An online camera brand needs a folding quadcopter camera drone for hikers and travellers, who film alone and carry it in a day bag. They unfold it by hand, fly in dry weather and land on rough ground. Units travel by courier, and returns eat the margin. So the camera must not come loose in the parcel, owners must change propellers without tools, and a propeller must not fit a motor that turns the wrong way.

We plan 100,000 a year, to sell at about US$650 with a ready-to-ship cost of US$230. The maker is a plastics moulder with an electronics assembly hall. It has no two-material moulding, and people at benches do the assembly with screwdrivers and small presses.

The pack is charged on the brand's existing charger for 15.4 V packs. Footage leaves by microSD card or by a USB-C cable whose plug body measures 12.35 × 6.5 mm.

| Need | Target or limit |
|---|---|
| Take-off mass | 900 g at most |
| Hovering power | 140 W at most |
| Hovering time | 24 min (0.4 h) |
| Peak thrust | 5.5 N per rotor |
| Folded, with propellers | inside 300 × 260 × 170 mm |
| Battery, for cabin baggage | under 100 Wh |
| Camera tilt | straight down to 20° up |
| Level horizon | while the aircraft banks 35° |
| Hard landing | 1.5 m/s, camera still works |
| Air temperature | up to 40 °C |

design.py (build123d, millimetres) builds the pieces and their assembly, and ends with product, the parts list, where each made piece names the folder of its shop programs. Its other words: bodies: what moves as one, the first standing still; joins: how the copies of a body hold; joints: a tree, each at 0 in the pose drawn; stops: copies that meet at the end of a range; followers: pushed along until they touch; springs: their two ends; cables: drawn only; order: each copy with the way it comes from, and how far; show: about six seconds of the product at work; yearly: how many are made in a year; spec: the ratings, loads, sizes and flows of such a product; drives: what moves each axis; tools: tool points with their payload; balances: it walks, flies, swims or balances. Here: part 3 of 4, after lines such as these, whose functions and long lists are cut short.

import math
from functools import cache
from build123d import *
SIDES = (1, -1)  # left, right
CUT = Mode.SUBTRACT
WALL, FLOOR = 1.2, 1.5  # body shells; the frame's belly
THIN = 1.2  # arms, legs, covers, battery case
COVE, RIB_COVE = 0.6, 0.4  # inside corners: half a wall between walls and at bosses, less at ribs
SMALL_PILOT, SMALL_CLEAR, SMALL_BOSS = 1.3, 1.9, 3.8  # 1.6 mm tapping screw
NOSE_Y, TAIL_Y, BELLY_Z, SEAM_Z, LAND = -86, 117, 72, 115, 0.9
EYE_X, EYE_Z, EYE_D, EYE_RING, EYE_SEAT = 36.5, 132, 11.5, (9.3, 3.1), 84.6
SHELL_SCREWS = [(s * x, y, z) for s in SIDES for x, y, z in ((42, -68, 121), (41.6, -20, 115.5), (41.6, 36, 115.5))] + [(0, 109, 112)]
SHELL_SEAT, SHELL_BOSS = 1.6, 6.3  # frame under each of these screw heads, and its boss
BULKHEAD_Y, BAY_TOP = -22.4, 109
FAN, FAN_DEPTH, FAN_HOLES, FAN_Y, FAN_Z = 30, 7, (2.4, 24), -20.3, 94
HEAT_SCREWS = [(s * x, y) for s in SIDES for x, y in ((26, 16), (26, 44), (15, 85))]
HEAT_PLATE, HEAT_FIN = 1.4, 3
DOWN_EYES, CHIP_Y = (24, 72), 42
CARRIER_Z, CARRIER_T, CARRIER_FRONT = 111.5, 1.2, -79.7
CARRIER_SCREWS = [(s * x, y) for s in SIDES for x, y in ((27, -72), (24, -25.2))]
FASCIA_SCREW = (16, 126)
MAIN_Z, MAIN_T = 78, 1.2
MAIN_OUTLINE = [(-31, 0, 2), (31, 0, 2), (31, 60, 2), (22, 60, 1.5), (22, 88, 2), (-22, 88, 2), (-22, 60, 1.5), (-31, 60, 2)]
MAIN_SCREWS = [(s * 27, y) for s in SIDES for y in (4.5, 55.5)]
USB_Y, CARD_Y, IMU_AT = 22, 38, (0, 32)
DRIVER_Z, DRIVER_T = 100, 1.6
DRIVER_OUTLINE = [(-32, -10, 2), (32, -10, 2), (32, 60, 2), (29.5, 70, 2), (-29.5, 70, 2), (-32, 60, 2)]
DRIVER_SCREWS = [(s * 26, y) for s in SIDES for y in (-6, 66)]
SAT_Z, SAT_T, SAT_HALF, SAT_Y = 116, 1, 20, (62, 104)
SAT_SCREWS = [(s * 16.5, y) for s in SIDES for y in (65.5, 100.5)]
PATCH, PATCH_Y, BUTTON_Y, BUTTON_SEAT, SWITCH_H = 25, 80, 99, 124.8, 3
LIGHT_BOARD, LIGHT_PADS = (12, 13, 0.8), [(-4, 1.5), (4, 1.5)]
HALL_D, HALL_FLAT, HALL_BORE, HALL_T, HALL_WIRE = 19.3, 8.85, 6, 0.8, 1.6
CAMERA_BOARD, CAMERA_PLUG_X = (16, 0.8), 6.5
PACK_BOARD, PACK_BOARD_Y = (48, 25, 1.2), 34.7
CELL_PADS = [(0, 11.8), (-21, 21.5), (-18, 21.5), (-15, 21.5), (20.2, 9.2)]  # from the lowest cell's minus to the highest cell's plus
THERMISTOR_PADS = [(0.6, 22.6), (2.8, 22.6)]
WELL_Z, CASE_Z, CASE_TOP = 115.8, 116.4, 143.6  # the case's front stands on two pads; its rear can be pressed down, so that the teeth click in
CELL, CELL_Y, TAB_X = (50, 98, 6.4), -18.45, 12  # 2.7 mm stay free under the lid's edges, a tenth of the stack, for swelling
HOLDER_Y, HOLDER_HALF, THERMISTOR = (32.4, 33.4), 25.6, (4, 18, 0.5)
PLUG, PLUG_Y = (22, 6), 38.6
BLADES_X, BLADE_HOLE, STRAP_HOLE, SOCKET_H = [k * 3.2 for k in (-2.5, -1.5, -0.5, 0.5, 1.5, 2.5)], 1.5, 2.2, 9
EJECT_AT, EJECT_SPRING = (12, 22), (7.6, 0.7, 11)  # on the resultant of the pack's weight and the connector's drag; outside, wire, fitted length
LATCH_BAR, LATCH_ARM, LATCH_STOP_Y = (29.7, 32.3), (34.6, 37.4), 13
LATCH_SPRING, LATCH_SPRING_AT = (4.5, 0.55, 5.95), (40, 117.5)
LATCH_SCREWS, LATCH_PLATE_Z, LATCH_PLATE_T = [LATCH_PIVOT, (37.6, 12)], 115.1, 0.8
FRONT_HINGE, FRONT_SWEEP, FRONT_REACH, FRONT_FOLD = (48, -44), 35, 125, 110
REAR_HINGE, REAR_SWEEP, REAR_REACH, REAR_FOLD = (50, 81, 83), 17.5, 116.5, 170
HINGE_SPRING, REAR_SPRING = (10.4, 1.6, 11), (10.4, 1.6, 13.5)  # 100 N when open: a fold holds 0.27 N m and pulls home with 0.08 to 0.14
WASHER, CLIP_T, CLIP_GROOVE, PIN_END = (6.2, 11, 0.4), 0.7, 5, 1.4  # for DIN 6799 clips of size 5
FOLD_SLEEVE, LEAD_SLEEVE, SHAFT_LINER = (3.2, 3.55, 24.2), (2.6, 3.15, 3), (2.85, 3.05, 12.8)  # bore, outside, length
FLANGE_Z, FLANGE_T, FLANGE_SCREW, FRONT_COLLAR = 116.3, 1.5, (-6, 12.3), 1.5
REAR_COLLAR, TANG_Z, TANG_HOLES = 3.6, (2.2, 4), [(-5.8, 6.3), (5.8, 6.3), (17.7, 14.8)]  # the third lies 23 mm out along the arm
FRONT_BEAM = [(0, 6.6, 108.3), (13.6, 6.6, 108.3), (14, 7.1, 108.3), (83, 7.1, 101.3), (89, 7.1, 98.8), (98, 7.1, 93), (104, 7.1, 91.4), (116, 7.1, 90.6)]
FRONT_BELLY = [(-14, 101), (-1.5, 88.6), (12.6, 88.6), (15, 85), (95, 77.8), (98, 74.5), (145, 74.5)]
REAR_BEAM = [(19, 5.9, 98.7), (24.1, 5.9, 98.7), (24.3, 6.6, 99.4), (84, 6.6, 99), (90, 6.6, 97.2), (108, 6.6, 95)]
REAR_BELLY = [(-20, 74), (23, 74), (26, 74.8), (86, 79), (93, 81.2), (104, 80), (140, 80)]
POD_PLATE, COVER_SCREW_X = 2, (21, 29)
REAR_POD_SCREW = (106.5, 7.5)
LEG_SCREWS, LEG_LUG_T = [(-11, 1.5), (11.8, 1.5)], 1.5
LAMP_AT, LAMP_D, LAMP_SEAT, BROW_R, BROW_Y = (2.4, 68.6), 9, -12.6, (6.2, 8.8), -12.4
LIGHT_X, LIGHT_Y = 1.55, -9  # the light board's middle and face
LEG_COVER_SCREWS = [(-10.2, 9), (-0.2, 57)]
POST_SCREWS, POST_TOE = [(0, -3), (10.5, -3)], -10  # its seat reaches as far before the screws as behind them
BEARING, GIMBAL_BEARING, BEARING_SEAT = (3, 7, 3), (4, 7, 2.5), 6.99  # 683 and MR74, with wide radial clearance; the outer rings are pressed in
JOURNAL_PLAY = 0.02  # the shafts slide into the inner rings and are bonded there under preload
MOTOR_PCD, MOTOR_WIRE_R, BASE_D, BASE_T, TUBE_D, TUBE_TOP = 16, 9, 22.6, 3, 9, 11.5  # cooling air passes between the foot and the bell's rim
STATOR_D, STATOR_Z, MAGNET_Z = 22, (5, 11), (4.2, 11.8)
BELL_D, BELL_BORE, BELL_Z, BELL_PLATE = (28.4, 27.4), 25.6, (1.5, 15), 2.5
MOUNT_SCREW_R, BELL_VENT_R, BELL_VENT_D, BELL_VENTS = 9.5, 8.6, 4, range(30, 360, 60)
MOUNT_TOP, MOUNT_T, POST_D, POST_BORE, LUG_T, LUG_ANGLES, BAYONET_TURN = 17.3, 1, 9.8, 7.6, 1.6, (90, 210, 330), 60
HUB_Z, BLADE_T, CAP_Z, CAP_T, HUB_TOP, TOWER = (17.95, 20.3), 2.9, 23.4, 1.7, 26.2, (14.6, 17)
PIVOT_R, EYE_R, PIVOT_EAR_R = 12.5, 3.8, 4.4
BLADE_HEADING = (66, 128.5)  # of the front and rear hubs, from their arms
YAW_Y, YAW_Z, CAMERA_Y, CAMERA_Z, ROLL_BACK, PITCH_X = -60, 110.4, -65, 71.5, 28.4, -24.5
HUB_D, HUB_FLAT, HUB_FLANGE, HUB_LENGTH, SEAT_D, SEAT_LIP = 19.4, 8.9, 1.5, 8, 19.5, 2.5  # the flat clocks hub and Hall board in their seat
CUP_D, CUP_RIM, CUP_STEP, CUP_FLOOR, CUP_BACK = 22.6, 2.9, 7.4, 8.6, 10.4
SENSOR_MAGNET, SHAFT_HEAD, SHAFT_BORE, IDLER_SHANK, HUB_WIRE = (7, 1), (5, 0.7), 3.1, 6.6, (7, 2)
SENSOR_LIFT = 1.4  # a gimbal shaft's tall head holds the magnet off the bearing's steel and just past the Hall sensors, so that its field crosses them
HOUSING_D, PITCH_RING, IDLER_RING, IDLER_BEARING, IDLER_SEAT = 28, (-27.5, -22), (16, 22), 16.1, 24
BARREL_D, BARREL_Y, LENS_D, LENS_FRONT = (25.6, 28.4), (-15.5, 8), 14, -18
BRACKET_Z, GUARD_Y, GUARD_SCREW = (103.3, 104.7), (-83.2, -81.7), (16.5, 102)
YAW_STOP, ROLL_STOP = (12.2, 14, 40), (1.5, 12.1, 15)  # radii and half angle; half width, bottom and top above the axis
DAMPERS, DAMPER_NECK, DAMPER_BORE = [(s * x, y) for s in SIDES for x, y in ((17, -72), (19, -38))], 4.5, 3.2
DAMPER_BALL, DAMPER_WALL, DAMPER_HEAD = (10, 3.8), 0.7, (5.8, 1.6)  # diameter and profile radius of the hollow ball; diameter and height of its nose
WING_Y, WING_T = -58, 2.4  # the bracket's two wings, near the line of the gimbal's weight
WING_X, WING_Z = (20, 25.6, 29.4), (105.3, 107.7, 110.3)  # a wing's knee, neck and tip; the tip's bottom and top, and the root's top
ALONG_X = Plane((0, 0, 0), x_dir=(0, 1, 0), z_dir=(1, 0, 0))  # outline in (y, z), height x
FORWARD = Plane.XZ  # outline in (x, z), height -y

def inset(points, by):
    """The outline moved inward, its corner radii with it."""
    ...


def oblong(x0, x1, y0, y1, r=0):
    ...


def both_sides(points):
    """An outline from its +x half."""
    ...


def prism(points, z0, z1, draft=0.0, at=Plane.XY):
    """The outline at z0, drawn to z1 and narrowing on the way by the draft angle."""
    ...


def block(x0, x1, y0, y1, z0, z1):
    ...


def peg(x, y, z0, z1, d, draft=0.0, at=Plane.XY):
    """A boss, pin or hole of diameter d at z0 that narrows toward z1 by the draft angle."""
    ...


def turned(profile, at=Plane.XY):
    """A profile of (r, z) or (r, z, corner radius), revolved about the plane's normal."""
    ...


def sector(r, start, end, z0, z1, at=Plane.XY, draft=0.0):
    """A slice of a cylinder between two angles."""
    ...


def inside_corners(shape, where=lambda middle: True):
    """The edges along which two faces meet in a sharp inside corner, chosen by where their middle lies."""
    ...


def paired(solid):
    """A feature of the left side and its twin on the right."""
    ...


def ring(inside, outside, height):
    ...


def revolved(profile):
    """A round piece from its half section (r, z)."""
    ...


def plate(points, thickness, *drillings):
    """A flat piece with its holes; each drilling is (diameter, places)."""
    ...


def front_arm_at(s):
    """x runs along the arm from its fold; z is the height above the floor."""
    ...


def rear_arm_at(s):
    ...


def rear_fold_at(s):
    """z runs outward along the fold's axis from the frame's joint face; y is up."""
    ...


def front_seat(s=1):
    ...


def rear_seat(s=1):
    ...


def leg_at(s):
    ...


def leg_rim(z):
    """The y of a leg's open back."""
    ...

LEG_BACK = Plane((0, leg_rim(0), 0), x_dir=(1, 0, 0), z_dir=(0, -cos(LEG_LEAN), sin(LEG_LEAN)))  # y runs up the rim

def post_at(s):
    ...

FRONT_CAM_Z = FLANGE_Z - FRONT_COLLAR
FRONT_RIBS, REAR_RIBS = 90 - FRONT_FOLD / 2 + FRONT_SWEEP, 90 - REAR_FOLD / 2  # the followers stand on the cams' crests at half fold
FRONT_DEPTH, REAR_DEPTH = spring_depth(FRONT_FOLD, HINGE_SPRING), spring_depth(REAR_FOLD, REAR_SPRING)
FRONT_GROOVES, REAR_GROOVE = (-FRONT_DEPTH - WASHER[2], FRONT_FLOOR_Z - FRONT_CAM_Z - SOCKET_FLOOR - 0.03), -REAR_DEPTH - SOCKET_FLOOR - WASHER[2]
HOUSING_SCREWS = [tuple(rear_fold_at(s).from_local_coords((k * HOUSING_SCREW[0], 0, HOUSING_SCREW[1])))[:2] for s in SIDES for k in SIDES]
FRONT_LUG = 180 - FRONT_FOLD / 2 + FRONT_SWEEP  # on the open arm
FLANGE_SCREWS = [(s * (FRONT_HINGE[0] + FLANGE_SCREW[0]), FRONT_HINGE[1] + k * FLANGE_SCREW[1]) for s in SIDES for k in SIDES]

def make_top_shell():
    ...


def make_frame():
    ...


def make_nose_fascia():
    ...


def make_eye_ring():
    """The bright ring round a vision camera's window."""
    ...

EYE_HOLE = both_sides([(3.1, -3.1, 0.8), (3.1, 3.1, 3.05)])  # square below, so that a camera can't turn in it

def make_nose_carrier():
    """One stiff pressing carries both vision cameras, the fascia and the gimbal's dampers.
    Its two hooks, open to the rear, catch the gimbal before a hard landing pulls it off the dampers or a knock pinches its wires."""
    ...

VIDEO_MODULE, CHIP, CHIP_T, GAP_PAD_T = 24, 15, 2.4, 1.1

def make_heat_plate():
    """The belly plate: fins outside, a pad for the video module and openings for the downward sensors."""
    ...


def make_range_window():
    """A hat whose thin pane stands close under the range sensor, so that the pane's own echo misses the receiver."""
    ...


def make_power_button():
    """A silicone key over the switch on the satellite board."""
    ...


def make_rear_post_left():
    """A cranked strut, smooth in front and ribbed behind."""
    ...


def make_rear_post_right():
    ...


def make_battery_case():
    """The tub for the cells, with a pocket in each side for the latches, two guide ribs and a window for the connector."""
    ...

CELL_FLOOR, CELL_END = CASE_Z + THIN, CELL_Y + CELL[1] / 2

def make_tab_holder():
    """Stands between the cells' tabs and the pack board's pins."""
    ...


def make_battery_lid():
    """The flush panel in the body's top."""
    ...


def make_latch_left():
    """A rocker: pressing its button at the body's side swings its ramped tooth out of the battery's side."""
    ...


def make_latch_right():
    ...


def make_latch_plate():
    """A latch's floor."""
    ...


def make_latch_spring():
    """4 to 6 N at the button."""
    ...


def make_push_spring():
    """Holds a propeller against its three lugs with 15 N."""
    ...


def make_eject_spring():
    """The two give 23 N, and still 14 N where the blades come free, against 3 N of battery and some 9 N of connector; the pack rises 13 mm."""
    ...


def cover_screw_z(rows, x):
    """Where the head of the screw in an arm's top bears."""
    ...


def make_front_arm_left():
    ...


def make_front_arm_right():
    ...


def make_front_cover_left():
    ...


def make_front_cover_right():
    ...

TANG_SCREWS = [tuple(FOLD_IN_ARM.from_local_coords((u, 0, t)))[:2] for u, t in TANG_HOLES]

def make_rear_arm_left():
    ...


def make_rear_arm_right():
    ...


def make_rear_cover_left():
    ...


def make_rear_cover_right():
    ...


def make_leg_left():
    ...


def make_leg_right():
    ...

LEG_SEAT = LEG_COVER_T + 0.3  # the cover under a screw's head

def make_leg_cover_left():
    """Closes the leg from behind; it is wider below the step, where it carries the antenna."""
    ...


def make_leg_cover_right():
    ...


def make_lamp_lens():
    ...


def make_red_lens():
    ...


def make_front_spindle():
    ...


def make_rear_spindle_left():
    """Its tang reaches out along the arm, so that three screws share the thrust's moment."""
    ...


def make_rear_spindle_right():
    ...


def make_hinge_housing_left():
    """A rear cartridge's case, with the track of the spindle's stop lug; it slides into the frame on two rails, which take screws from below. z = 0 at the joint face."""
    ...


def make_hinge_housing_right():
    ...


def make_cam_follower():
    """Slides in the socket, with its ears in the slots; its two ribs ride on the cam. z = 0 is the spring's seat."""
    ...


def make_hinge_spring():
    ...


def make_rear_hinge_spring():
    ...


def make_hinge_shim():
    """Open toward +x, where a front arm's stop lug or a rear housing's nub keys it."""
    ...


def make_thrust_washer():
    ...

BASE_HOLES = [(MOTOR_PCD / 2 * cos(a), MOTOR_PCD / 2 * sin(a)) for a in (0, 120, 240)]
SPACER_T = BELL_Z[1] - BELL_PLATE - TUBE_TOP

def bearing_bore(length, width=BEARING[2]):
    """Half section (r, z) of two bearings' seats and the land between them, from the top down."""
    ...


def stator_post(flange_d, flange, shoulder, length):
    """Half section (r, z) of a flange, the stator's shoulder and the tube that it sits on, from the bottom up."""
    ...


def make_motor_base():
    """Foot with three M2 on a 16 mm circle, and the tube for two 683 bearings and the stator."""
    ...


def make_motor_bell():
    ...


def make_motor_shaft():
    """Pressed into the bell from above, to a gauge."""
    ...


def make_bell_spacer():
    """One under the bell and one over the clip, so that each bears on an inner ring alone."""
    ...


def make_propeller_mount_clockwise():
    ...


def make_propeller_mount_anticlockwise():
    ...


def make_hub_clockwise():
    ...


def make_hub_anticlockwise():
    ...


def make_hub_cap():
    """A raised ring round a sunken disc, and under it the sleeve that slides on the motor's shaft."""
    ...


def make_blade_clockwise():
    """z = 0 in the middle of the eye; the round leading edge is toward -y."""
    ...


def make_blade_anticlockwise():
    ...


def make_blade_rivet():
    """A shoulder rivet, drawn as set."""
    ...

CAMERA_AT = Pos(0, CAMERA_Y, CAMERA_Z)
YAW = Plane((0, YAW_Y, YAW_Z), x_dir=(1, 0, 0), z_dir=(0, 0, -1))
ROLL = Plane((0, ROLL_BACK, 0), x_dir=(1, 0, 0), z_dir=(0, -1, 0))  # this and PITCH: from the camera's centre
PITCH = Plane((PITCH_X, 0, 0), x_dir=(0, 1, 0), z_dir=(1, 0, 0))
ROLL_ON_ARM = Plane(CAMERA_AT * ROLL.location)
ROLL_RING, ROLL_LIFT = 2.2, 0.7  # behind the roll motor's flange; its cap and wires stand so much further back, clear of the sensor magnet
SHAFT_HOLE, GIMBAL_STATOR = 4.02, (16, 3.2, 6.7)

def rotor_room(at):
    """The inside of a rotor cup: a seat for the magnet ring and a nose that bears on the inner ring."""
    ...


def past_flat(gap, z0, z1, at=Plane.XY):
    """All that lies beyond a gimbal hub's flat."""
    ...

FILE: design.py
def stator_seat(at, back):
    """A counterbore with a flat for the hub's flange and the Hall board, and the lip that they stop on."""
    r = SEAT_D / 2
    return turned([(0, -back - 0.3), (r + 0.3, -back - 0.3), (r + 0.05, -back + 0.3), (r - 0.02, HUB_FLANGE), (8.7, HUB_FLANGE), (8.65, SEAT_LIP + 0.2), (0, SEAT_LIP + 0.2)], at) - past_flat(0.05, -min(back, HALL_T + 0.1), HUB_FLANGE, at)


def under_wing():
    """What lies under the rising end of the bracket's left wing."""
    (knee, neck, tip), under, low = WING_X, WING_Z[0], BRACKET_Z[0]
    ramp = prism([(knee, low - 1), (knee, low), (neck, under), (2 * tip, under), (2 * tip, low - 1)], 0, -2 * WING_Y, at=FORWARD)
    return ramp & prism(oblong(0, 2 * tip, WING_Y - 2 * WING_T, WING_Y + 2 * WING_T), low - 1, under, 45)

def make_gimbal_bracket():
    """Hangs on the four dampers and carries the yaw motor in its dome; the rib beneath stops the unpowered yaw arm before it tears the wires.
    Its wings float in the carrier's hooks."""
    (low, top), (x, z) = BRACKET_Z, GUARD_SCREW
    (knee, neck, tip), (_, over, root) = WING_X, WING_Z
    ridge = [(0, low), (tip, low), (tip, over), (neck, over, 3), (CUP_D / 2, root), (0, root)]
    wing = prism(oblong(CUP_D / 2, tip, WING_Y - WING_T / 2, WING_Y + WING_T / 2, 0.6), low, root, 1) & prism(ridge, -WING_Y - WING_T, -WING_Y + WING_T, at=FORWARD)
    flange = [(16.2, WING_Y - 3, 1.5), (knee, WING_Y - 0.8), (knee, WING_Y + 0.8), (15.5, WING_Y + 3, 2)]
    plan = both_sides([(20.5, GUARD_Y[1]), (21.6, -68, 4), *flange, (15.5, -50, 8), (23.6, -41, 3), (23.6, -33.4, 4), (14, -33.4, 3), (9, -43, 3)])
    with BuildPart() as part:
        add([peg(0, YAW_Y, low, YAW_Z + 0.8, 26.6, 1), *paired(wing)])
        add(peg(0, YAW_Y, low, top, 3 * tip))  # the plate, trimmed to its plan once dome and wings have their coves
        fillet(inside_corners(part.part), COVE)
        add(prism(plan, low, CARRIER_Z, 1).fuse(*paired(wing)), mode=Mode.INTERSECT)
        add(paired(under_wing()), mode=CUT)
        add(paired(prism(oblong(x - 1.9, x + 1.9, GUARD_Y[1], -76.8), low + 0.1, z - 2)))
        add(sector(YAW_STOP[1], -90 - YAW_STOP[2], -90 + YAW_STOP[2], low + 0.1, low - 1.3, Plane((0, YAW_Y, 0)), 1) - peg(0, YAW_Y, low + 1, low - 3, 2 * YAW_STOP[0], -1))
        add([stator_seat(YAW, 0.8), peg(0, YAW_Y, YAW_Z - SEAT_LIP, low - 1, CUP_D + 1.2, -1)], mode=CUT)
        add([peg(x, y, 100, 110, DAMPER_NECK) for x, y in DAMPERS] + paired(peg(x, z, 84, 76, SMALL_PILOT, 0, FORWARD)), mode=CUT)
    return part.part


def make_gimbal_guard():
    """The black bar under the nose; its two hooks meet the bay's walls when the gimbal sways 1.2 mm on its dampers."""
    shape = both_sides([(20, 99, 1), (20.3, 103.6, 0.5), (21.4, 103.6, 0.5), (21.4, 93.5, 0.6), (23.2, 93.5, 0.6), (23.2, BAY_TOP - 1, 2.5)])
    with BuildPart() as part:
        add(prism(shape, -GUARD_Y[1], -GUARD_Y[0], 1, FORWARD))
        add(paired(peg(*GUARD_SCREW, 80, 85, SMALL_CLEAR, 0, FORWARD)), mode=CUT)
    return part.part


def ball_side(wall, r):
    """An arc of a damper's ball, from radius r below to radius r above."""
    (d, radius), middle = DAMPER_BALL, (BRACKET_Z[1] + CARRIER_Z) / 2
    half = math.sqrt((radius - wall) ** 2 - (r - d / 2 + radius) ** 2)
    return (r, middle - half), (d / 2 - wall, middle), (r, middle + half)


def make_damper():
    """A thin hollow ball of 30 Shore A silicone, buttoned into the bracket below and the carrier above."""
    (a, b), c, d, neck, bore, (head, nose) = BRACKET_Z, CARRIER_Z, CARRIER_Z + CARRIER_T, DAMPER_NECK / 2, DAMPER_BORE / 2, DAMPER_HEAD
    outside, inside = ((head / 2, b), (DAMPER_BALL[0] / 2, (b + c) / 2), (head / 2, c)), ball_side(DAMPER_WALL, bore)
    with BuildPart() as part:
        with BuildSketch(Plane.XZ):
            with BuildLine():
                Polyline(inside[0], (bore, a - 1.2), (neck, a - 1.2), (head / 2, a - 0.4), (head / 2, a), (neck, a), (neck, b), outside[0])
                ThreePointArc(*outside)
                Polyline(outside[2], (neck, c), (neck, d), (head / 2, d), (head / 2, d + 0.3), (1.2, d + nose), (0, d + nose), (0, d + nose - 0.8), (0.8, d + nose - 0.8), (bore, d), inside[2])
                ThreePointArc(*inside)
            make_face()
        revolve(axis=Axis.Z)
    return part.part


@cache
def make_yaw_arm():
    """The yaw rotor's cup, and the arm that reaches down behind the camera to the roll motor."""
    cup, back, top = YAW_Z - CUP_BACK, CAMERA_Y + ROLL_BACK, CAMERA_Z + 10
    side = [(YAW_Y + 9.9, cup + 2.7), (-44.2, cup + 2.7, 5), (back + 2, cup - 6.7, 7), (back + 2, top), (back - SEAT_LIP + 0.1, top), (back - SEAT_LIP + 0.1, cup - 8.2, 4), (-46.6, cup - 0.5, 2), (YAW_Y + 6, cup - 0.5), (YAW_Y + 6, cup + 1.4)]
    with BuildPart() as part:
        add(turned([(0, CUP_RIM), (CUP_D / 2, CUP_RIM), (CUP_D / 2, CUP_BACK - 0.5, 1.6), (3, CUP_BACK), (0, CUP_BACK)], YAW))
        add(turned([(0, -ROLL_RING), (CUP_D / 2 + 0.2, -ROLL_RING), (CUP_D / 2 + 0.2, SEAT_LIP - 0.45), (9.2, SEAT_LIP), (0, SEAT_LIP)], ROLL_ON_ARM))
        add(paired(prism(side, 0, 6, 2, ALONG_X)))
        half, low, high = ROLL_STOP  # the yoke's bar meets this finger a little past the roll range
        add(paired(prism([(back - 9.6, CAMERA_Z + low), (back - 1, CAMERA_Z + low), (back - 1, CAMERA_Z + high + 2), (back - 9.6, CAMERA_Z + high)], 0, half, 2, ALONG_X)))
        add([rotor_room(YAW), stator_seat(ROLL_ON_ARM, ROLL_RING), peg(0, 0, 7, 11, SHAFT_HOLE, 0, YAW)], mode=CUT)
    return part.part


def idler_room():
    """The cored side of the yoke's idler housing."""
    inner, outer = IDLER_RING
    return turned([(0, outer + 0.3), (12.05, outer + 0.3), (11.85, inner + 2.6), (5.4, inner + 1.6), (5.2, IDLER_BEARING + GIMBAL_BEARING[2]), (0, IDLER_BEARING + GIMBAL_BEARING[2])], ALONG_X)


@cache
def make_yoke():
    """The roll rotor's cup and a fork with the pitch motor's housing on one side and the idler's on the other."""
    (p0, p1), (i0, i1), r, bar = PITCH_RING, IDLER_RING, HOUSING_D / 2, ROLL_BACK - CUP_BACK
    plan = [(p1 - 3.6, 10.6), (p1 - 0.3, 10.6), (p1 - 0.3, bar - 0.1, 3), (i0 + 0.3, bar - 0.1, 3), (i0 + 0.3, 12.6), (i0 + 3.6, 12.6), (i0 + 3.6, bar + 3, 6), (p1 - 3.6, bar + 3, 6)]
    with BuildPart() as part:
        add([prism(plan, 0, k * 6.5, 2) for k in SIDES])
        add(turned([(0, CUP_RIM), (CUP_D / 2, CUP_RIM), (CUP_D / 2, CUP_BACK - 0.5, 0.8), (0, CUP_BACK - 0.3)], ROLL))
        add(turned([(0, p0), (r - 1, p0), (r, p0 + 1), (r, p1 - 1), (r - 0.3, p1 - 0.7), (9, p1), (0, p1)], ALONG_X))
        add(turned([(0, i0), (4, i0), (r - 0.4, i0 + 1.2), (r, i0 + 1.6), (r, i1), (0, i1)], ALONG_X))
        add([rotor_room(ROLL), stator_seat(PITCH, PITCH_X - p0), idler_room(), peg(0, 0, 7, 11, SHAFT_HOLE, 0, ROLL)], mode=CUT)
        add(peg(0, 0, i0 - 1, i1, BEARING_SEAT, 0, ALONG_X), mode=CUT)  # the idler's bearing is pressed in flush
    return part.part


BULKHEAD, BEZEL_SEAT, BACK_SEAT = (-12.6, -11), 23.2, 24.8


def barrel_room():
    return turned([(0, -BARREL_Y[1] - 1), (BACK_SEAT / 2 + 0.03, -BARREL_Y[1] - 1), (11.7, -BULKHEAD[1]), (LENS_D / 2 + 0.08, -BULKHEAD[1]), (LENS_D / 2 + 0.04, -BULKHEAD[0]), (BEZEL_SEAT / 2, -BULKHEAD[0]), (BEZEL_SEAT / 2 + 0.1, -BARREL_Y[0] + 1), (0, -BARREL_Y[0] + 1)], FORWARD)


@cache
def make_camera_housing():
    """The round barrel, with the pitch rotor's cup on one side and the idler's boss on the other."""
    (front, rear), (small, large) = BARREL_Y, BARREL_D
    with BuildPart() as part:
        add(turned([(0, -rear), (large / 2 - 0.25, -rear), (large / 2, 0), (large / 2 - 0.35, 8, 20), (small / 2, -front), (0, -front)], FORWARD))
        add(turned([(0, CUP_RIM), (13.2, CUP_RIM), (13.5, CUP_RIM + 0.3), (13.5, 4.8), (13.1, 5.1), (13.5, 5.4), (13.5, 8.4), (12.6, 9.4), (6.6, 10.3), (6.6, 14), (0, 14)], PITCH))
        add(turned([(0, 11), (6, 11), (6, IDLER_RING[0] - 0.7), (0, IDLER_RING[0] - 0.5)], ALONG_X))
        add([barrel_room(), rotor_room(PITCH), peg(0, 0, -18, 18, SHAFT_HOLE, 0, ALONG_X)], mode=CUT)
    return part.part


def make_camera_back():
    r, spigot = BARREL_D[1] / 2 - 0.25, BACK_SEAT / 2 - 0.08
    return revolved([(0, 5.8), (10.5, 5.8, 7), (r, 0.7), (r, 0), (spigot, 0), (spigot - 0.05, -1.5), (spigot - 1.1, -1.5), (spigot - 1.2, 0.6), (9.4, 4.6, 5), (0, 4.6)])


BEZEL_BORE, BEZEL_LENGTH, BEZEL_SPIGOT = 21, BARREL_Y[0] - LENS_FRONT, (BEZEL_SEAT - 0.1, 2)
GLASS_D, GLASS_T, GLASS_SEAT = 23.4, 1, (23.5, 1.5)


def make_lens_bezel():
    """z runs forward from the barrel's front."""
    r, (spigot, depth), (seat, sunk) = BARREL_D[0] / 2, BEZEL_SPIGOT, GLASS_SEAT
    outside = [(spigot / 2 - 0.3, -depth), (spigot / 2, 0.3 - depth), (spigot / 2, 0), (r, 0), (r, BEZEL_LENGTH - 0.4), (r - 0.4, BEZEL_LENGTH)]
    return revolved([(BEZEL_BORE / 2, -depth), *outside, (seat / 2, BEZEL_LENGTH), (seat / 2, BEZEL_LENGTH - sunk), (BEZEL_BORE / 2, BEZEL_LENGTH - sunk)])


def wire_notch(lift=0.0):
    return prism(oblong(-4.2, 4.2, 6.5, 15), -2, 0.9 + lift, 1)


def motor_cap(d, height, roof=1, lift=0.0):
    """Closes a motor's housing over its sensor board; a notch lets the wires in."""
    spigot = SEAT_D / 2 - 0.02
    with BuildPart() as part:
        add(turned([(0, height), (d / 2 - 0.1, height, 1.3), (d / 2, 0), (spigot, 0), (spigot - 0.05, -1), (spigot - 1, -1), (spigot - 1.1, height - roof), (0, height - roof)]))
        add(wire_notch(lift), mode=CUT)
    return part.part


def make_pitch_cap():
    return motor_cap(26, 3)


def make_roll_cap():
    return motor_cap(CUP_D, 2.6 + ROLL_LIFT, THIN, ROLL_LIFT)


def make_idler_cap():
    with BuildPart() as part:
        add(turned([(0, 3.2), (7, 3.2, 0.8), (7.2, 2), (HOUSING_D / 2 - 0.15, 2, 0.9), (HOUSING_D / 2 - 0.1, 0), (11.95, 0), (11.9, -1), (10.9, -1), (10.85, 0.9), (6.2, 0.9), (6, 2.1), (0, 2.1)]))
        add(wire_notch(), mode=CUT)
    return part.part


def make_gimbal_hub():
    """Carries a stator and two MR74 bearings."""
    with BuildPart() as part:
        add(revolved(bearing_bore(HUB_LENGTH, GIMBAL_BEARING[2]) + stator_post(HUB_D, HUB_FLANGE, GIMBAL_STATOR[1], HUB_LENGTH)))
        add(past_flat(0, 0, HUB_FLANGE), mode=CUT)
        with Locations((0, HUB_WIRE[0], HUB_FLANGE)):
            Hole(HUB_WIRE[1] / 2, HUB_FLANGE)
    return part.part


def hollow_shaft(height, end):
    """Hollow for the wires."""
    r, head = (GIMBAL_BEARING[0] - JOURNAL_PLAY) / 2, SHAFT_HEAD[0]
    return revolved([(SHAFT_BORE / 2, -height), (head / 2, -height), (head / 2, 0), (r, 0), (r, end - 0.2), (r - 0.2, end), (SHAFT_BORE / 2, end)])


def make_gimbal_shaft():
    """The sensor magnet is bonded on a spigot behind its head."""
    with BuildPart() as part:
        add(hollow_shaft(SENSOR_LIFT, CUP_BACK))
        with BuildSketch(Plane.XY.offset(-SENSOR_LIFT)):
            Circle((GIMBAL_BEARING[0] - JOURNAL_PLAY) / 2)
            Circle(SHAFT_BORE / 2, mode=CUT)
        extrude(amount=-SENSOR_MAGNET[1])
    return part.part


def make_idler_shaft():
    return hollow_shaft(SHAFT_HEAD[1], IDLER_SHANK)


# ---------------------------------------------------------------- Boards and pads
def make_driver_board():
    return plate(DRIVER_OUTLINE, DRIVER_T, (2.2, DRIVER_SCREWS), (BLADE_HOLE, [(x, PLUG_Y) for x in BLADES_X]))


def make_main_board():
    return plate(MAIN_OUTLINE, MAIN_T, (2.2, MAIN_SCREWS))


SAT_OUTLINE = oblong(-SAT_HALF, SAT_HALF, *SAT_Y, 2)
PACK_OUTLINE = oblong(-PACK_BOARD[0] / 2, PACK_BOARD[0] / 2, 0, PACK_BOARD[1], 1)
LIGHT_OUTLINE = oblong(-LIGHT_BOARD[0] / 2, LIGHT_BOARD[0] / 2, -5.5, LIGHT_BOARD[1] - 5.5, 2.5)


def make_satellite_board():
    return plate(SAT_OUTLINE, SAT_T, (1.8, SAT_SCREWS))


def make_pack_board():
    return plate(PACK_OUTLINE, PACK_BOARD[2], (BLADE_HOLE, [(x, SOCKET_H / 2) for x in BLADES_X]), (STRAP_HOLE, CELL_PADS[::4]))


CAMERA_OUTLINE = oblong(*(k * CAMERA_BOARD[0] / 2 for k in (-1, 1, -1, 1)), 2)


def make_camera_board():
    """On the camera module's back; it carries the gyro that the gimbal steadies the picture by."""
    return plate(CAMERA_OUTLINE, CAMERA_BOARD[1])


def make_light_board():
    return plate(LIGHT_OUTLINE, LIGHT_BOARD[2])


def make_hall_board():
    """The winding's three ends come up through the small hole."""
    with BuildPart() as part:
        add(ring(HALL_BORE, HALL_D, HALL_T))
        add(block(-HALL_D, HALL_D, HALL_FLAT, HALL_D, 0, HALL_T), mode=CUT)
        with Locations((0, -HUB_WIRE[0], HALL_T)):
            Hole(HALL_WIRE / 2, HALL_T)
    return part.part


IMU, IMU_PAD, GAP_PAD_FREE = (12, 5), 2, 1.5
GAP_PAD_OUTLINE, IMU_PAD_OUTLINE = (oblong(-side / 2, side / 2, -side / 2, side / 2, 1) for side in (CHIP, IMU[0]))


def make_gap_pad():
    return plate(GAP_PAD_OUTLINE, GAP_PAD_FREE)


def make_inertial_pad():
    return plate(IMU_PAD_OUTLINE, IMU_PAD)


# ---------------------------------------------------------------- Bought parts
def pan_screw(d, length, head, height, point):
    with BuildPart() as part:
        add(turned([(0, -length), (d / 2 - point[0], -length), (d / 2, -length + point[1]), (d / 2, 0), (head / 2, 0), (head / 2, height * 0.55), (head / 3, height), (0, height)]))
        with BuildSketch(Plane.XY.offset(height)):
            Rectangle(head * 0.55, d * 0.2)
            Rectangle(d * 0.2, head * 0.55)
        extrude(amount=-height * 0.55, mode=CUT)
    return part.part


def make_small_screw():
    return pan_screw(1.6, 6, 3, 1.33, (0.65, 1.28))


def make_large_screw():
    return pan_screw(2, 6, 3.8, 1.66, (0.8, 1.6))


def make_long_screw():
    return pan_screw(2, 8, 3.8, 1.66, (0.8, 1.6))


def make_motor_screw():
    return pan_screw(2, 5, 4, 1.6, (0.25, 0.24))


def make_mount_screw():
    return pan_screw(1.6, 3, 3.2, 1.3, (0.2, 0.19))


def make_inner_ring():
    return ring(BEARING[0], 4.3, BEARING[2])


def make_outer_ring():
    r, width = BEARING[1] / 2, BEARING[2]
    return revolved([(r, 0), (r, width), (2.85, width), (2.85, width - 0.3), (2.2, width - 0.3), (2.2, 0.3), (2.85, 0.3), (2.85, 0)])


def make_gimbal_inner_ring():
    return ring(GIMBAL_BEARING[0], 4.8, GIMBAL_BEARING[2])


def make_gimbal_outer_ring():
    r, width = GIMBAL_BEARING[1] / 2, GIMBAL_BEARING[2]
    return revolved([(r, 0), (r, width), (3.1, width), (3.1, width - 0.25), (2.45, width - 0.25), (2.45, 0.25), (3.1, 0.25), (3.1, 0)])


def e_clip(groove, outside, thickness):
    with BuildPart() as part:
        with BuildSketch():
            Circle(outside / 2)
            Circle(groove / 2, mode=CUT)
            with Locations((outside / 2, 0)):
                Rectangle(outside, groove * 0.84, mode=CUT)
        extrude(amount=thickness)
    return part.part


def make_motor_clip():
    return e_clip(2.3, 6, 0.6)


def make_hinge_clip():
    return e_clip(CLIP_GROOVE, 11, CLIP_T)


def make_fold_sleeve():
    return ring(*FOLD_SLEEVE)


def make_lead_sleeve():
    return ring(*LEAD_SLEEVE)


def make_shaft_liner():
    return ring(*SHAFT_LINER)


def make_idler_liner():
    return ring(*SHAFT_LINER[:2], IDLER_SHANK + SHAFT_HEAD[1])


def stator(d, z0, z1, slots, coil_width, overhang):
    """A laminated star with a coil on each tooth."""
    hub = TUBE_D / 2 + 0.9
    with BuildPart() as part:
        with BuildSketch(Plane.XY.offset(z0)):
            Circle(d / 2)
            Circle(d / 2 - 0.6, mode=CUT)
            with PolarLocations(d / 2, slots, 180 / slots):
                Rectangle(2, 1.2, mode=CUT)
            with PolarLocations((d / 2 + hub) / 2 - 0.3, slots):
                Rectangle(d / 2 - hub, 1.4)
            Circle(hub)
            Circle(TUBE_D / 2 + 0.02, mode=CUT)
        extrude(amount=z1 - z0)
        wound = [(hub + 0.3, -coil_width * 0.32), (d / 2 - 0.9, -coil_width / 2), (d / 2 - 0.9, coil_width / 2), (hub + 0.3, coil_width * 0.32)]
        with PolarLocations(0, slots):
            add(prism(wound, z0 - overhang, z1 + overhang))
    return part.part


def magnet_ring(outside, bore, z0, z1, poles, back):
    """A steel flux ring lined with magnets."""
    with BuildPart() as part:
        with BuildSketch(Plane.XY.offset(z0)):
            Circle(outside / 2)
            Circle(bore / 2, mode=CUT)
            with PolarLocations(bore / 2, poles):
                Rectangle(outside - bore - 2 * back, 0.9, mode=CUT)
        extrude(amount=z1 - z0)
    return part.part


def make_motor_stator():
    return stator(STATOR_D, *STATOR_Z, 12, 4.2, 1.2)


def make_motor_magnets():
    return magnet_ring(BELL_BORE - 0.06, STATOR_D + 0.4, *MAGNET_Z, 14, 0.6)


def make_gimbal_stator():
    return stator(*GIMBAL_STATOR, 9, 4, 0.9)


def make_gimbal_magnets():
    return magnet_ring(HUB_D, GIMBAL_STATOR[0] + 0.5, CUP_RIM + 0.1, CUP_STEP, 12, 0.6)


def make_sensor_magnet():
    return ring(GIMBAL_BEARING[0] + 0.02, *SENSOR_MAGNET)


def make_camera_module():
    """Lens barrel and sensor; z runs forward from the camera's centre."""
    with BuildPart() as part:
        add(turned([(0, -2), (LENS_D / 2 + 0.5, -2), (LENS_D / 2 + 0.5, -BULKHEAD[1]), (LENS_D / 2, -BULKHEAD[1]), (LENS_D / 2, 15), (5.4, 15), (4.2, 14), (0, 14.8)]))
        add(prism(oblong(-8.5, 8.5, -8.5, 8.5, 2), -2, -8))
    return part.part


def make_lens_glass():
    with BuildPart() as part:
        Cylinder(GLASS_D / 2, GLASS_T, align=(Align.CENTER, Align.CENTER, Align.MIN))
    return part.part


def make_eye_glass():
    with BuildPart() as part:
        Cylinder(4.6, 2.4, align=(Align.CENTER, Align.CENTER, Align.MIN))
    return part.part


def make_vision_camera():
    """z = 0 at the shoulder that it is bonded by."""
    with BuildPart() as part:
        Box(8, 8, 4, align=(Align.CENTER, Align.CENTER, Align.MAX))
        add(prism(inset(EYE_HOLE, 0.05), 0, CARRIER_T))
        Cylinder(3, 4, align=(Align.CENTER, Align.CENTER, Align.MIN))
    return part.part


def make_belly_camera():
    """z = 0 at its solder pads."""
    with BuildPart() as part:
        Box(8, 8, 4, align=(Align.CENTER, Align.CENTER, Align.MIN))
        Cylinder(3, 9, align=(Align.CENTER, Align.CENTER, Align.MIN))
    return part.part


def make_cell():
    return plate(oblong(-CELL[0] / 2, CELL[0] / 2, -CELL[1] / 2, CELL[1] / 2, 2), CELL[2])


def make_battery_plug():
    """Six blades on a pedestal that reaches up through the well's floor."""
    with BuildPart() as part:
        Box(*PLUG, WELL_Z - 0.1 - DRIVER_Z - DRIVER_T, align=(Align.CENTER, Align.CENTER, Align.MIN))
        with Locations(*((x, 0) for x in BLADES_X)):
            Box(0.8, 3, CASE_Z + 7 - DRIVER_Z - DRIVER_T, align=(Align.CENTER, Align.CENTER, Align.MIN))
    return part.part


def make_battery_socket():
    with BuildPart() as part:
        add(block(-PLUG[0] / 2, PLUG[0] / 2, PACK_BOARD_Y + PACK_BOARD[2] - PLUG_Y, PLUG[1] / 2, 0, SOCKET_H))
        with Locations(*((x, 0) for x in BLADES_X)):
            Box(0.85, 3.4, 7, align=(Align.CENTER, Align.CENTER, Align.MIN), mode=CUT)
    return part.part


def make_fan():
    with BuildPart() as part:
        with BuildSketch():
            RectangleRounded(FAN, FAN, 2)
            Circle(FAN / 2 - 1, mode=CUT)
            with GridLocations(FAN_HOLES[1], FAN_HOLES[1], 2, 2):
                Circle(FAN_HOLES[0] / 2, mode=CUT)
            Circle(6)
            with PolarLocations(FAN / 4 + 2, 7):
                Rectangle(FAN / 2 - 4.6, 0.9, rotation=12)
        extrude(amount=FAN_DEPTH)
    return part.part


def unit(x, y, z):
    with BuildPart() as part:
        Box(x, y, z, align=(Align.CENTER, Align.CENTER, Align.MIN))
    return part.part


def make_video_processor():
    return unit(VIDEO_MODULE, VIDEO_MODULE, CHIP_T)


def make_cell_thermistor():
    return unit(*THERMISTOR)


def make_inertial_module():
    return unit(IMU[0], *IMU)


def make_patch_antenna():
    return unit(PATCH, PATCH, 4)


def make_power_switch():
    return unit(4.2, 3.2, SWITCH_H)


def make_leg_antenna():
    return unit(6, 40, 0.6)


# ---------------------------------------------------------------- Where the copies lie: front left, front right, rear left, rear right
CORNERS = ("front left", "front right", "rear left", "rear right")
CLOCKWISE = (True, False, False, True)
FLIP = Rot(180, 0, 0)
ARMS = [front_arm_at(s) for s in SIDES] + [rear_arm_at(s) for s in SIDES]
MOTORS = [front_arm_at(s) * front_seat(s) for s in SIDES] + [rear_arm_at(s) * rear_seat(s) for s in SIDES]
ROTORS = [motor * Rot(0, 0, SIDES[k % 2] * BLADE_HEADING[k // 2]) for k, motor in enumerate(MOTORS)]
PIVOTS = [[rotor * Rot(0, 0, a) * Pos(PIVOT_R, 0) for a in (0, 180)] for rotor in ROTORS]
BLADE_LIFT = Pos(0, 0, (HUB_Z[1] + CAP_Z) / 2)
FOLDS = [FRONT_FOLD] * 2 + [REAR_FOLD] * 2
CAMS = [Pos(s * FRONT_HINGE[0], FRONT_HINGE[1], FRONT_CAM_Z) * Rot(0, 0, 90 - s * 90) for s in SIDES] + [rear_fold_at(s).location * Pos(0, 0, -REAR_COLLAR) for s in SIDES]
SOCKETS = [front_arm_at(s) * Pos(0, 0, FRONT_CAM_Z) * Rot(0, 0, s * FRONT_RIBS) for s in SIDES] + [CAMS[2 + k] * Rot(0, 0, s * REAR_RIBS) for k, s in enumerate(SIDES)]
SPRING_SEATS = [socket * Pos(0, 0, -depth) for socket, depth in zip(SOCKETS, [FRONT_DEPTH] * 2 + [REAR_DEPTH] * 2)]
SPRING_LENGTHS = [HINGE_SPRING[2]] * 2 + [REAR_SPRING[2]] * 2
WASHERS = [socket * Pos(0, 0, groove) for socket, groove in zip(SOCKETS, [FRONT_GROOVES[0]] * 2 + [REAR_GROOVE] * 2)]
CLIPS = [washer * Pos(0, 0, -CLIP_T) for washer in WASHERS] + [arm * Pos(0, 0, FRONT_CAM_Z + FRONT_GROOVES[1] - CLIP_T) * Rot(0, 0, 180) for arm in ARMS[:2]]
FOLD_SLEEVES = [cam * Pos(0, 0, FRONT_COLLAR + FLANGE_T - FOLD_SLEEVE[2] - 0.1) for cam in CAMS[:2]] + [clip * Pos(0, 0, 0.1 - PIN_END) for clip in CLIPS[2:4]]
SHIMS = [front_arm_at(s) * Pos(0, 0, FRONT_BEAM[0][2] + 0.05) * Rot(0, 0, s * FRONT_LUG) for s in SIDES] + [rear_fold_at(s).location * Pos(0, 0, 0.05) * Rot(0, 0, -90) for s in SIDES]
LEGS = [leg_at(s) for s in SIDES]
GIMBAL_MOTORS = [YAW.location, CAMERA_AT * ROLL.location, CAMERA_AT * PITCH.location]
IDLER = CAMERA_AT * Pos(IDLER_BEARING + GIMBAL_BEARING[2], 0, 0) * Rot(0, -90, 0)
BARREL = CAMERA_AT * FORWARD.location
BEARINGS = [motor * Pos(0, 0, z) for motor in MOTORS for z in (0, TUBE_TOP - BEARING[2])]
GIMBAL_BEARINGS = [motor * Pos(0, 0, z) for motor in GIMBAL_MOTORS for z in (0, HUB_LENGTH - GIMBAL_BEARING[2])] + [IDLER]
CAMERA_BOARD_AT = CAMERA_AT * Plane((0, BARREL_Y[1], 0), x_dir=(1, 0, 0), z_dir=(0, 1, 0)).location
EYES = [Pos(s * EYE_X, 0, EYE_Z) * FORWARD.location for s in SIDES]
LATCH_SEAT_X = LATCH_ARM[0] - LATCH_SPRING[2]
THERMISTOR_AT = (-sum(x for x, _ in THERMISTOR_PADS) / 2, CELL_END - 4 - THERMISTOR[1] / 2, CELL_FLOOR + 4 * CELL[2])


def in_leg(s, x, y, z):
    """A place on a leg, with z pointing forward."""
    return leg_at(s) * Pos(s * x, y, z) * FORWARD.location


SMALL_SCREWS = {
    "shell": [Pos(x, y, z - SHELL_SEAT) * FLIP for x, y, z in SHELL_SCREWS],
    "satellite": [Pos(x, y, SAT_Z) * FLIP for x, y in SAT_SCREWS],
    "latch": [Pos(s * x, y, LATCH_PLATE_Z - LATCH_PLATE_T) * FLIP for s in SIDES for x, y in LATCH_SCREWS],
    "carrier": [Pos(x, y, CARRIER_Z + CARRIER_T) for x, y in CARRIER_SCREWS],
    "fascia": [Pos(s * FASCIA_SCREW[0], CARRIER_FRONT + CARRIER_T, FASCIA_SCREW[1]) * Rot(-90, 0, 0) for s in SIDES],
    "heat": [Pos(x, y, BELLY_Z - HEAT_PLATE) * FLIP for x, y in HEAT_SCREWS],
    "guard": [Pos(s * GUARD_SCREW[0], GUARD_Y[0], GUARD_SCREW[1]) * FORWARD.location for s in SIDES],
    **{f"cover {k}": [ARMS[k] * Pos(COVER_SCREW_X[k // 2], 0, cover_screw_z((FRONT_BEAM, REAR_BEAM)[k // 2], COVER_SCREW_X[k // 2]))] for k in range(4)},
    **{f"pod {2 + k}": [ARMS[2 + k] * Pos(REAR_POD_SCREW[0], s * REAR_POD_SCREW[1], REAR_BELLY[-1][1] + 1.6) * FLIP] for k, s in enumerate(SIDES)},
    **{f"leg {k}": [leg_at(s) * Pos(s * x, y, FRONT_BELLY[-1][1] - LEG_LUG_T) * FLIP for x, y in LEG_SCREWS] for k, s in enumerate(SIDES)},
    **{f"back {k}": [in_leg(s, x, leg_rim(z) + LEG_SEAT, z) * FLIP for x, z in LEG_COVER_SCREWS] for k, s in enumerate(SIDES)},
}
LARGE_SCREWS = {
    "driver": [Pos(x, y, DRIVER_Z + DRIVER_T) for x, y in DRIVER_SCREWS],
    "main": [Pos(x, y, MAIN_Z + MAIN_T) for x, y in MAIN_SCREWS],
    "flange": [Pos(x, y, FLANGE_Z + FLANGE_T) for x, y in FLANGE_SCREWS],
    "housing": [Pos(x, y, BELLY_Z) * FLIP for x, y in HOUSING_SCREWS],
    "post": [post_at(s) * Pos(x, s * y, BELLY_Z + FLOOR) for s in SIDES for x, y in POST_SCREWS],
}
LONG_SCREWS = {f"tang {2 + k}": [ARMS[2 + k] * Pos(x, s * y, REAR_HINGE[2] + TANG_Z[0]) * FLIP for x, y in TANG_SCREWS] for k, s in enumerate(SIDES)}
ANTENNA_LEAN = math.degrees(math.atan2(LEG_COVER_SCREWS[1][0] - LEG_COVER_SCREWS[0][0], LEG_COVER_SCREWS[1][1] - LEG_COVER_SCREWS[0][1]))
ANTENNA_AT = [sum(p[k] for p in LEG_COVER_SCREWS) / 2 for k in (0, 1)]

if __name__ == "__main__":
    small_screw, large_screw, motor_screw, mount_screw = make_small_screw(), make_large_screw(), make_motor_screw(), make_mount_screw()
    inner_ring, outer_ring, push_spring, vision_camera = make_inner_ring(), make_outer_ring(), make_push_spring(), make_vision_camera()
    copies = lambda piece, places: [place * piece for place in places]
    assembly = Compound(children=[
        make_frame(),  # Frame-1
        make_top_shell(),  # Top shell-1
        make_nose_fascia(),  # Nose fascia-1
        make_nose_carrier(),  # Nose carrier-1

        *copies(make_eye_ring(), [eye * Pos(0, 0, EYE_SEAT) for eye in EYES]),  # Eye ring
        *copies(make_eye_glass(), [eye * Pos(0, 0, EYE_SEAT) for eye in EYES]),  # Eye glass
        *copies(vision_camera, [eye * Pos(0, 0, -CARRIER_FRONT - CARRIER_T) for eye in EYES]),  # Vision camera
        *copies(make_belly_camera(), [Pos(0, y, MAIN_Z) * FLIP for y in DOWN_EYES]),  # Belly camera
        make_heat_plate(),  # Heat plate-1
        make_range_window(),  # Range window-1
        post_at(1) * make_rear_post_left(),  # Rear post left-1
        post_at(-1) * make_rear_post_right(),  # Rear post right-1
        Pos(0, 0, MAIN_Z) * make_main_board(),  # Main board-1
        Pos(0, CHIP_Y, MAIN_Z - CHIP_T) * make_video_processor(),  # Video processor-1
        Pos(0, CHIP_Y, MAIN_Z - CHIP_T - (GAP_PAD_T + GAP_PAD_FREE) / 2) * make_gap_pad(),  # Gap pad-1
        Pos(*IMU_AT, MAIN_Z + MAIN_T) * make_inertial_pad(),  # Inertial pad-1
        Pos(*IMU_AT, MAIN_Z + MAIN_T + IMU_PAD) * make_inertial_module(),  # Inertial module-1
        Pos(0, 0, DRIVER_Z) * make_driver_board(),  # Driver board-1
        Pos(0, PLUG_Y, DRIVER_Z + DRIVER_T) * make_battery_plug(),  # Battery plug-1
        Pos(0, FAN_Y + FAN_DEPTH, FAN_Z) * FORWARD.location * make_fan(),  # Fan-1
        Pos(0, 0, SAT_Z) * make_satellite_board(),  # Satellite board-1
        Pos(0, PATCH_Y, SAT_Z + SAT_T) * make_patch_antenna(),  # Patch antenna-1
        Pos(0, BUTTON_Y, SAT_Z + SAT_T) * make_power_switch(),  # Power switch-1
        Pos(0, BUTTON_Y, SAT_Z + SAT_T + SWITCH_H) * make_power_button(),  # Power button-1
        make_latch_left(),  # Latch left-1
        make_latch_right(),  # Latch right-1
        *copies(make_latch_spring(), [Pos(s * LATCH_SEAT_X, *LATCH_SPRING_AT) * Rot(0, s * 90, 0) for s in SIDES]),  # Latch spring
        *copies(make_latch_plate(), [Pos(0, 0, LATCH_PLATE_Z - LATCH_PLATE_T), Pos(0, 0, LATCH_PLATE_Z) * Rot(0, 180, 0)]),  # Latch plate
        *copies(make_eject_spring(), [Pos(s * EJECT_AT[0], EJECT_AT[1], CASE_Z - EJECT_SPRING[2]) for s in SIDES]),  # Eject spring
        make_battery_case(),  # Battery case-1
        make_battery_lid(),  # Battery lid-1
        *copies(make_cell(), [Pos(0, CELL_Y, CELL_FLOOR + k * CELL[2]) for k in range(4)]),  # Cell
        Pos(*THERMISTOR_AT) * make_cell_thermistor(),  # Cell thermistor-1
        make_tab_holder(),  # Tab holder-1
        Plane((0, PACK_BOARD_Y, CELL_FLOOR), x_dir=(-1, 0, 0), z_dir=(0, 1, 0)).location * make_pack_board(),  # Pack board-1
        Pos(0, PLUG_Y, CELL_FLOOR) * make_battery_socket(),  # Battery socket-1
        ARMS[0] * make_front_arm_left(),  # Front arm left-1
        ARMS[1] * make_front_arm_right(),  # Front arm right-1
        ARMS[2] * make_rear_arm_left(),  # Rear arm left-1
        ARMS[3] * make_rear_arm_right(),  # Rear arm right-1
        ARMS[0] * make_front_cover_left(),  # Front cover left-1
        ARMS[1] * make_front_cover_right(),  # Front cover right-1
        ARMS[2] * make_rear_cover_left(),  # Rear cover left-1
        ARMS[3] * make_rear_cover_right(),  # Rear cover right-1
        LEGS[0] * make_leg_left(),  # Leg left-1
        LEGS[1] * make_leg_right(),  # Leg right-1
        LEGS[0] * make_leg_cover_left(),  # Leg cover left-1
        LEGS[1] * make_leg_cover_right(),  # Leg cover right-1
        *copies(make_lamp_lens(), [in_leg(s, LAMP_AT[0], LAMP_SEAT, LAMP_AT[1]) for s in SIDES]),  # Lamp lens
        *copies(make_red_lens(), [in_leg(s, LAMP_AT[0], BROW_Y, LAMP_AT[1]) * Pos(-LAMP_AT[0], -LAMP_AT[1]) for s in SIDES]),  # Red lens
        *copies(make_light_board(), [in_leg(s, LIGHT_X, LIGHT_Y + LIGHT_BOARD[2], LAMP_AT[1]) for s in SIDES]),  # Light board
        *copies(make_leg_antenna(), [leg_at(s) * LEG_BACK.location * Pos(s * ANTENNA_AT[0], ANTENNA_AT[1]) * Rot(0, 0, -s * ANTENNA_LEAN) for s in SIDES]),  # Leg antenna
        *copies(make_front_spindle(), CAMS[:2]),  # Front spindle
        CAMS[2] * make_rear_spindle_left(),  # Rear spindle left-1
        CAMS[3] * make_rear_spindle_right(),  # Rear spindle right-1
        rear_fold_at(1).location * make_hinge_housing_left(),  # Hinge housing left-1
        rear_fold_at(-1).location * make_hinge_housing_right(),  # Hinge housing right-1
        *copies(make_cam_follower(), [seat * Pos(0, 0, length) for seat, length in zip(SPRING_SEATS, SPRING_LENGTHS)]),  # Cam follower
        *copies(make_hinge_spring(), SPRING_SEATS[:2]),  # Hinge spring
        *copies(make_rear_hinge_spring(), SPRING_SEATS[2:]),  # Rear hinge spring
        *copies(make_hinge_shim(), SHIMS),  # Hinge shim
        *copies(make_thrust_washer(), WASHERS),  # Thrust washer
        *copies(make_hinge_clip(), CLIPS),  # Hinge clip
        *copies(make_fold_sleeve(), FOLD_SLEEVES),  # Fold sleeve
        *copies(make_motor_base(), MOTORS),  # Motor base
        *copies(make_motor_stator(), MOTORS),  # Motor stator
        *copies(make_lead_sleeve(), [motor * Pos(-MOTOR_WIRE_R, 0) for motor in MOTORS]),  # Lead sleeve
        *copies(make_motor_magnets(), ROTORS),  # Motor magnets
        *copies(make_motor_bell(), ROTORS),  # Motor bell
        *copies(make_motor_shaft(), ROTORS),  # Motor shaft
        *copies(make_bell_spacer(), [rotor * Pos(0, 0, z) for rotor in ROTORS for z in (-SPACER_T, TUBE_TOP)]),  # Bell spacer
        *copies(make_motor_clip(), [rotor * Pos(0, 0, -SPACER_T - 0.62) for rotor in ROTORS]),  # Motor clip
        *copies(inner_ring, BEARINGS),  # Inner ring
        *copies(outer_ring, BEARINGS),  # Outer ring
        *copies(make_propeller_mount_clockwise(), ROTORS[::3]),  # Propeller mount clockwise
        *copies(make_propeller_mount_anticlockwise(), ROTORS[1:3]),  # Propeller mount anticlockwise
        *copies(push_spring, [rotor * Pos(0, 0, BELL_Z[1] + MOUNT_T) for rotor in ROTORS]),  # Push spring
        *copies(make_hub_clockwise(), ROTORS[::3]),  # Hub clockwise
        *copies(make_hub_anticlockwise(), ROTORS[1:3]),  # Hub anticlockwise
        *copies(make_hub_cap(), ROTORS),  # Hub cap
        *copies(make_blade_clockwise(), [pivot * BLADE_LIFT for pair in PIVOTS[::3] for pivot in pair]),  # Blade clockwise
        *copies(make_blade_anticlockwise(), [pivot * BLADE_LIFT for pair in PIVOTS[1:3] for pivot in pair]),  # Blade anticlockwise
        *copies(make_blade_rivet(), [pivot for pair in PIVOTS for pivot in pair]),  # Blade rivet
        make_gimbal_bracket(),  # Gimbal bracket-1
        make_gimbal_guard(),  # Gimbal guard-1
        *copies(make_damper(), [Pos(x, y) for x, y in DAMPERS]),  # Damper
        make_yaw_arm(),  # Yaw arm-1
        CAMERA_AT * make_yoke(),  # Yoke-1
        CAMERA_AT * make_camera_housing(),  # Camera housing-1
        BARREL * make_camera_module(),  # Camera module-1
        CAMERA_BOARD_AT * make_camera_board(),  # Camera board-1
        BARREL * Pos(0, 0, -BARREL_Y[1]) * FLIP * make_camera_back(),  # Camera back-1
        BARREL * Pos(0, 0, -BARREL_Y[0]) * make_lens_bezel(),  # Lens bezel-1
        BARREL * Pos(0, 0, -LENS_FRONT - GLASS_SEAT[1]) * make_lens_glass(),  # Lens glass-1
        CAMERA_AT * Plane((PITCH_RING[0], 0, 0), x_dir=(0, 0, 1), z_dir=(-1, 0, 0)).location * make_pitch_cap(),  # Pitch cap-1
        CAMERA_AT * Plane((IDLER_RING[1], 0, 0), x_dir=(0, 0, -1), z_dir=(1, 0, 0)).location * make_idler_cap(),  # Idler cap-1
        CAMERA_AT * Plane((0, ROLL_BACK + ROLL_RING, 0), x_dir=(-1, 0, 0), z_dir=(0, 1, 0)).location * make_roll_cap(),  # Roll cap-1
        *copies(make_gimbal_hub(), GIMBAL_MOTORS),  # Gimbal hub
        *copies(make_gimbal_stator(), GIMBAL_MOTORS),  # Gimbal stator
        *copies(make_gimbal_magnets(), GIMBAL_MOTORS),  # Gimbal magnets
        *copies(make_gimbal_inner_ring(), GIMBAL_BEARINGS),  # Gimbal inner ring
        *copies(make_gimbal_outer_ring(), GIMBAL_BEARINGS),  # Gimbal outer ring
        *copies(make_gimbal_shaft(), GIMBAL_MOTORS),  # Gimbal shaft
        IDLER * make_idler_shaft(),  # Idler shaft-1
        IDLER * Pos(0, 0, -SHAFT_HEAD[1]) * make_idler_liner(),  # Idler liner-1
        *copies(make_shaft_liner(), [shaft * Pos(0, 0, CUP_BACK - SHAFT_LINER[2]) for shaft in GIMBAL_MOTORS]),  # Shaft liner
        *copies(make_sensor_magnet(), [motor * FLIP * Pos(0, 0, SENSOR_LIFT) for motor in GIMBAL_MOTORS]),  # Sensor magnet
        *copies(make_hall_board(), [motor * FLIP for motor in GIMBAL_MOTORS]),  # Hall board
        *copies(motor_screw, [motor * Pos(x, y, -POD_PLATE) * FLIP for motor in MOTORS for x, y in BASE_HOLES]),  # Motor screw
        *copies(mount_screw, [rotor * Pos(k * MOUNT_SCREW_R, 0, BELL_Z[1] + MOUNT_T) for rotor in ROTORS for k in SIDES]),  # Mount screw
        *copies(small_screw, [place for places in SMALL_SCREWS.values() for place in places]),  # Small screw
        *copies(large_screw, [place for places in LARGE_SCREWS.values() for place in places]),  # Large screw
        *copies(make_long_screw(), [place for places in LONG_SCREWS.values() for place in places]),  # Long screw
    ])


# ---------------------------------------------------------------- Product
def spot(place, x=0.0, y=0.0, z=0.0):
    return [round(v, 3) for v in (place * Pos(x, y, z)).position]


def way(place, x=0.0, y=0.0, z=1.0):
    return [round(v, 5) for v in (place * Pos(x, y, z)).position - place.position]


def named(piece, *numbers):
    return [f"{piece}-{n}" for n in numbers]


def screws(site):
    """The copies of the tapping screws at one site."""
    piece, sites = next(kind for kind in (("Small screw", SMALL_SCREWS), ("Large screw", LARGE_SCREWS), ("Long screw", LONG_SCREWS)) if site in kind[1])
    return [f"{piece}-{n + 1}" for n, at in enumerate(name for name, places in sites.items() for _ in places) if at == site]


def made(name, material, finish, **more):
    return {name: {"folder": name.lower().replace(" ", "_"), "material": material, "finish": finish, **more}}


def handed(name, material, finish, hands=("left", "right")):
    return {key: value for hand in hands for key, value in made(f"{name} {hand}", material, finish).items()}


def bought(name, what, finish, material, grams):
    return {name: {"bought": what, "finish": finish, "material": material, "grams": grams}}


def tapped(d, pitch, holes, z0, z1):
    return [{"male": False, "d": d, "pitch": pitch, "from": [x, y, z0], "to": [x, y, z1]} for x, y in holes]


SHELL_GREY, ARM_GREY, BLACK, SLATE, GIMBAL_GREY = "#b4b3ad plastic", "#9a968f plastic", "#1b1b1e plastic", "#4b4b56 plastic", "#74716e paint"
NYLON, ALUMINIUM, DIE_CAST = "PA6-GF30", "aluminium 6061-T6", "aluminium A380"
PIECES = {
    **made("Frame", NYLON, SHELL_GREY), **made("Top shell", "PC-ABS", SHELL_GREY), **made("Nose fascia", "PC-ABS", SHELL_GREY),
    **made("Nose carrier", "aluminium 5052-H32", "aluminium"), **made("Eye ring", ALUMINIUM, "aluminium"),
    **made("Heat plate", DIE_CAST, "#8d8d8b paint"), **made("Range window", "PC", "#25161a plastic"), **made("Power button", "silicone", SHELL_GREY),
    **handed("Rear post", NYLON, ARM_GREY), **handed("Latch", "acetal (POM)", SHELL_GREY),
    **made("Latch spring", "spring steel", "steel"), **made("Push spring", "spring steel", "steel"), **made("Eject spring", "spring steel", "steel"), **made("Latch plate", "stainless steel 304", "stainless steel"),
    **made("Battery case", "PC-ABS V0", SHELL_GREY), **made("Battery lid", "PC-ABS V0", SHELL_GREY), **made("Tab holder", "PC-ABS V0", BLACK),
    **handed("Front arm", NYLON, ARM_GREY), **handed("Rear arm", NYLON, ARM_GREY), **handed("Front cover", NYLON, ARM_GREY), **handed("Rear cover", NYLON, ARM_GREY),
    **handed("Leg", NYLON, ARM_GREY), **handed("Leg cover", NYLON, ARM_GREY), **made("Lamp lens", "PC", "#f2f2f0 plastic"), **made("Red lens", "PC", "#c8303c plastic"),
    **made("Front spindle", "stainless steel 420", "stainless steel"), **handed("Rear spindle", "stainless steel 420", "stainless steel"), **made("Cam follower", "stainless steel 420", "stainless steel"),
    **handed("Hinge housing", NYLON, BLACK), **made("Hinge spring", "spring steel", "steel"), **made("Rear hinge spring", "spring steel", "steel"), **made("Hinge shim", "acetal (POM)", BLACK), **made("Thrust washer", "phosphor bronze", "phosphor bronze"),
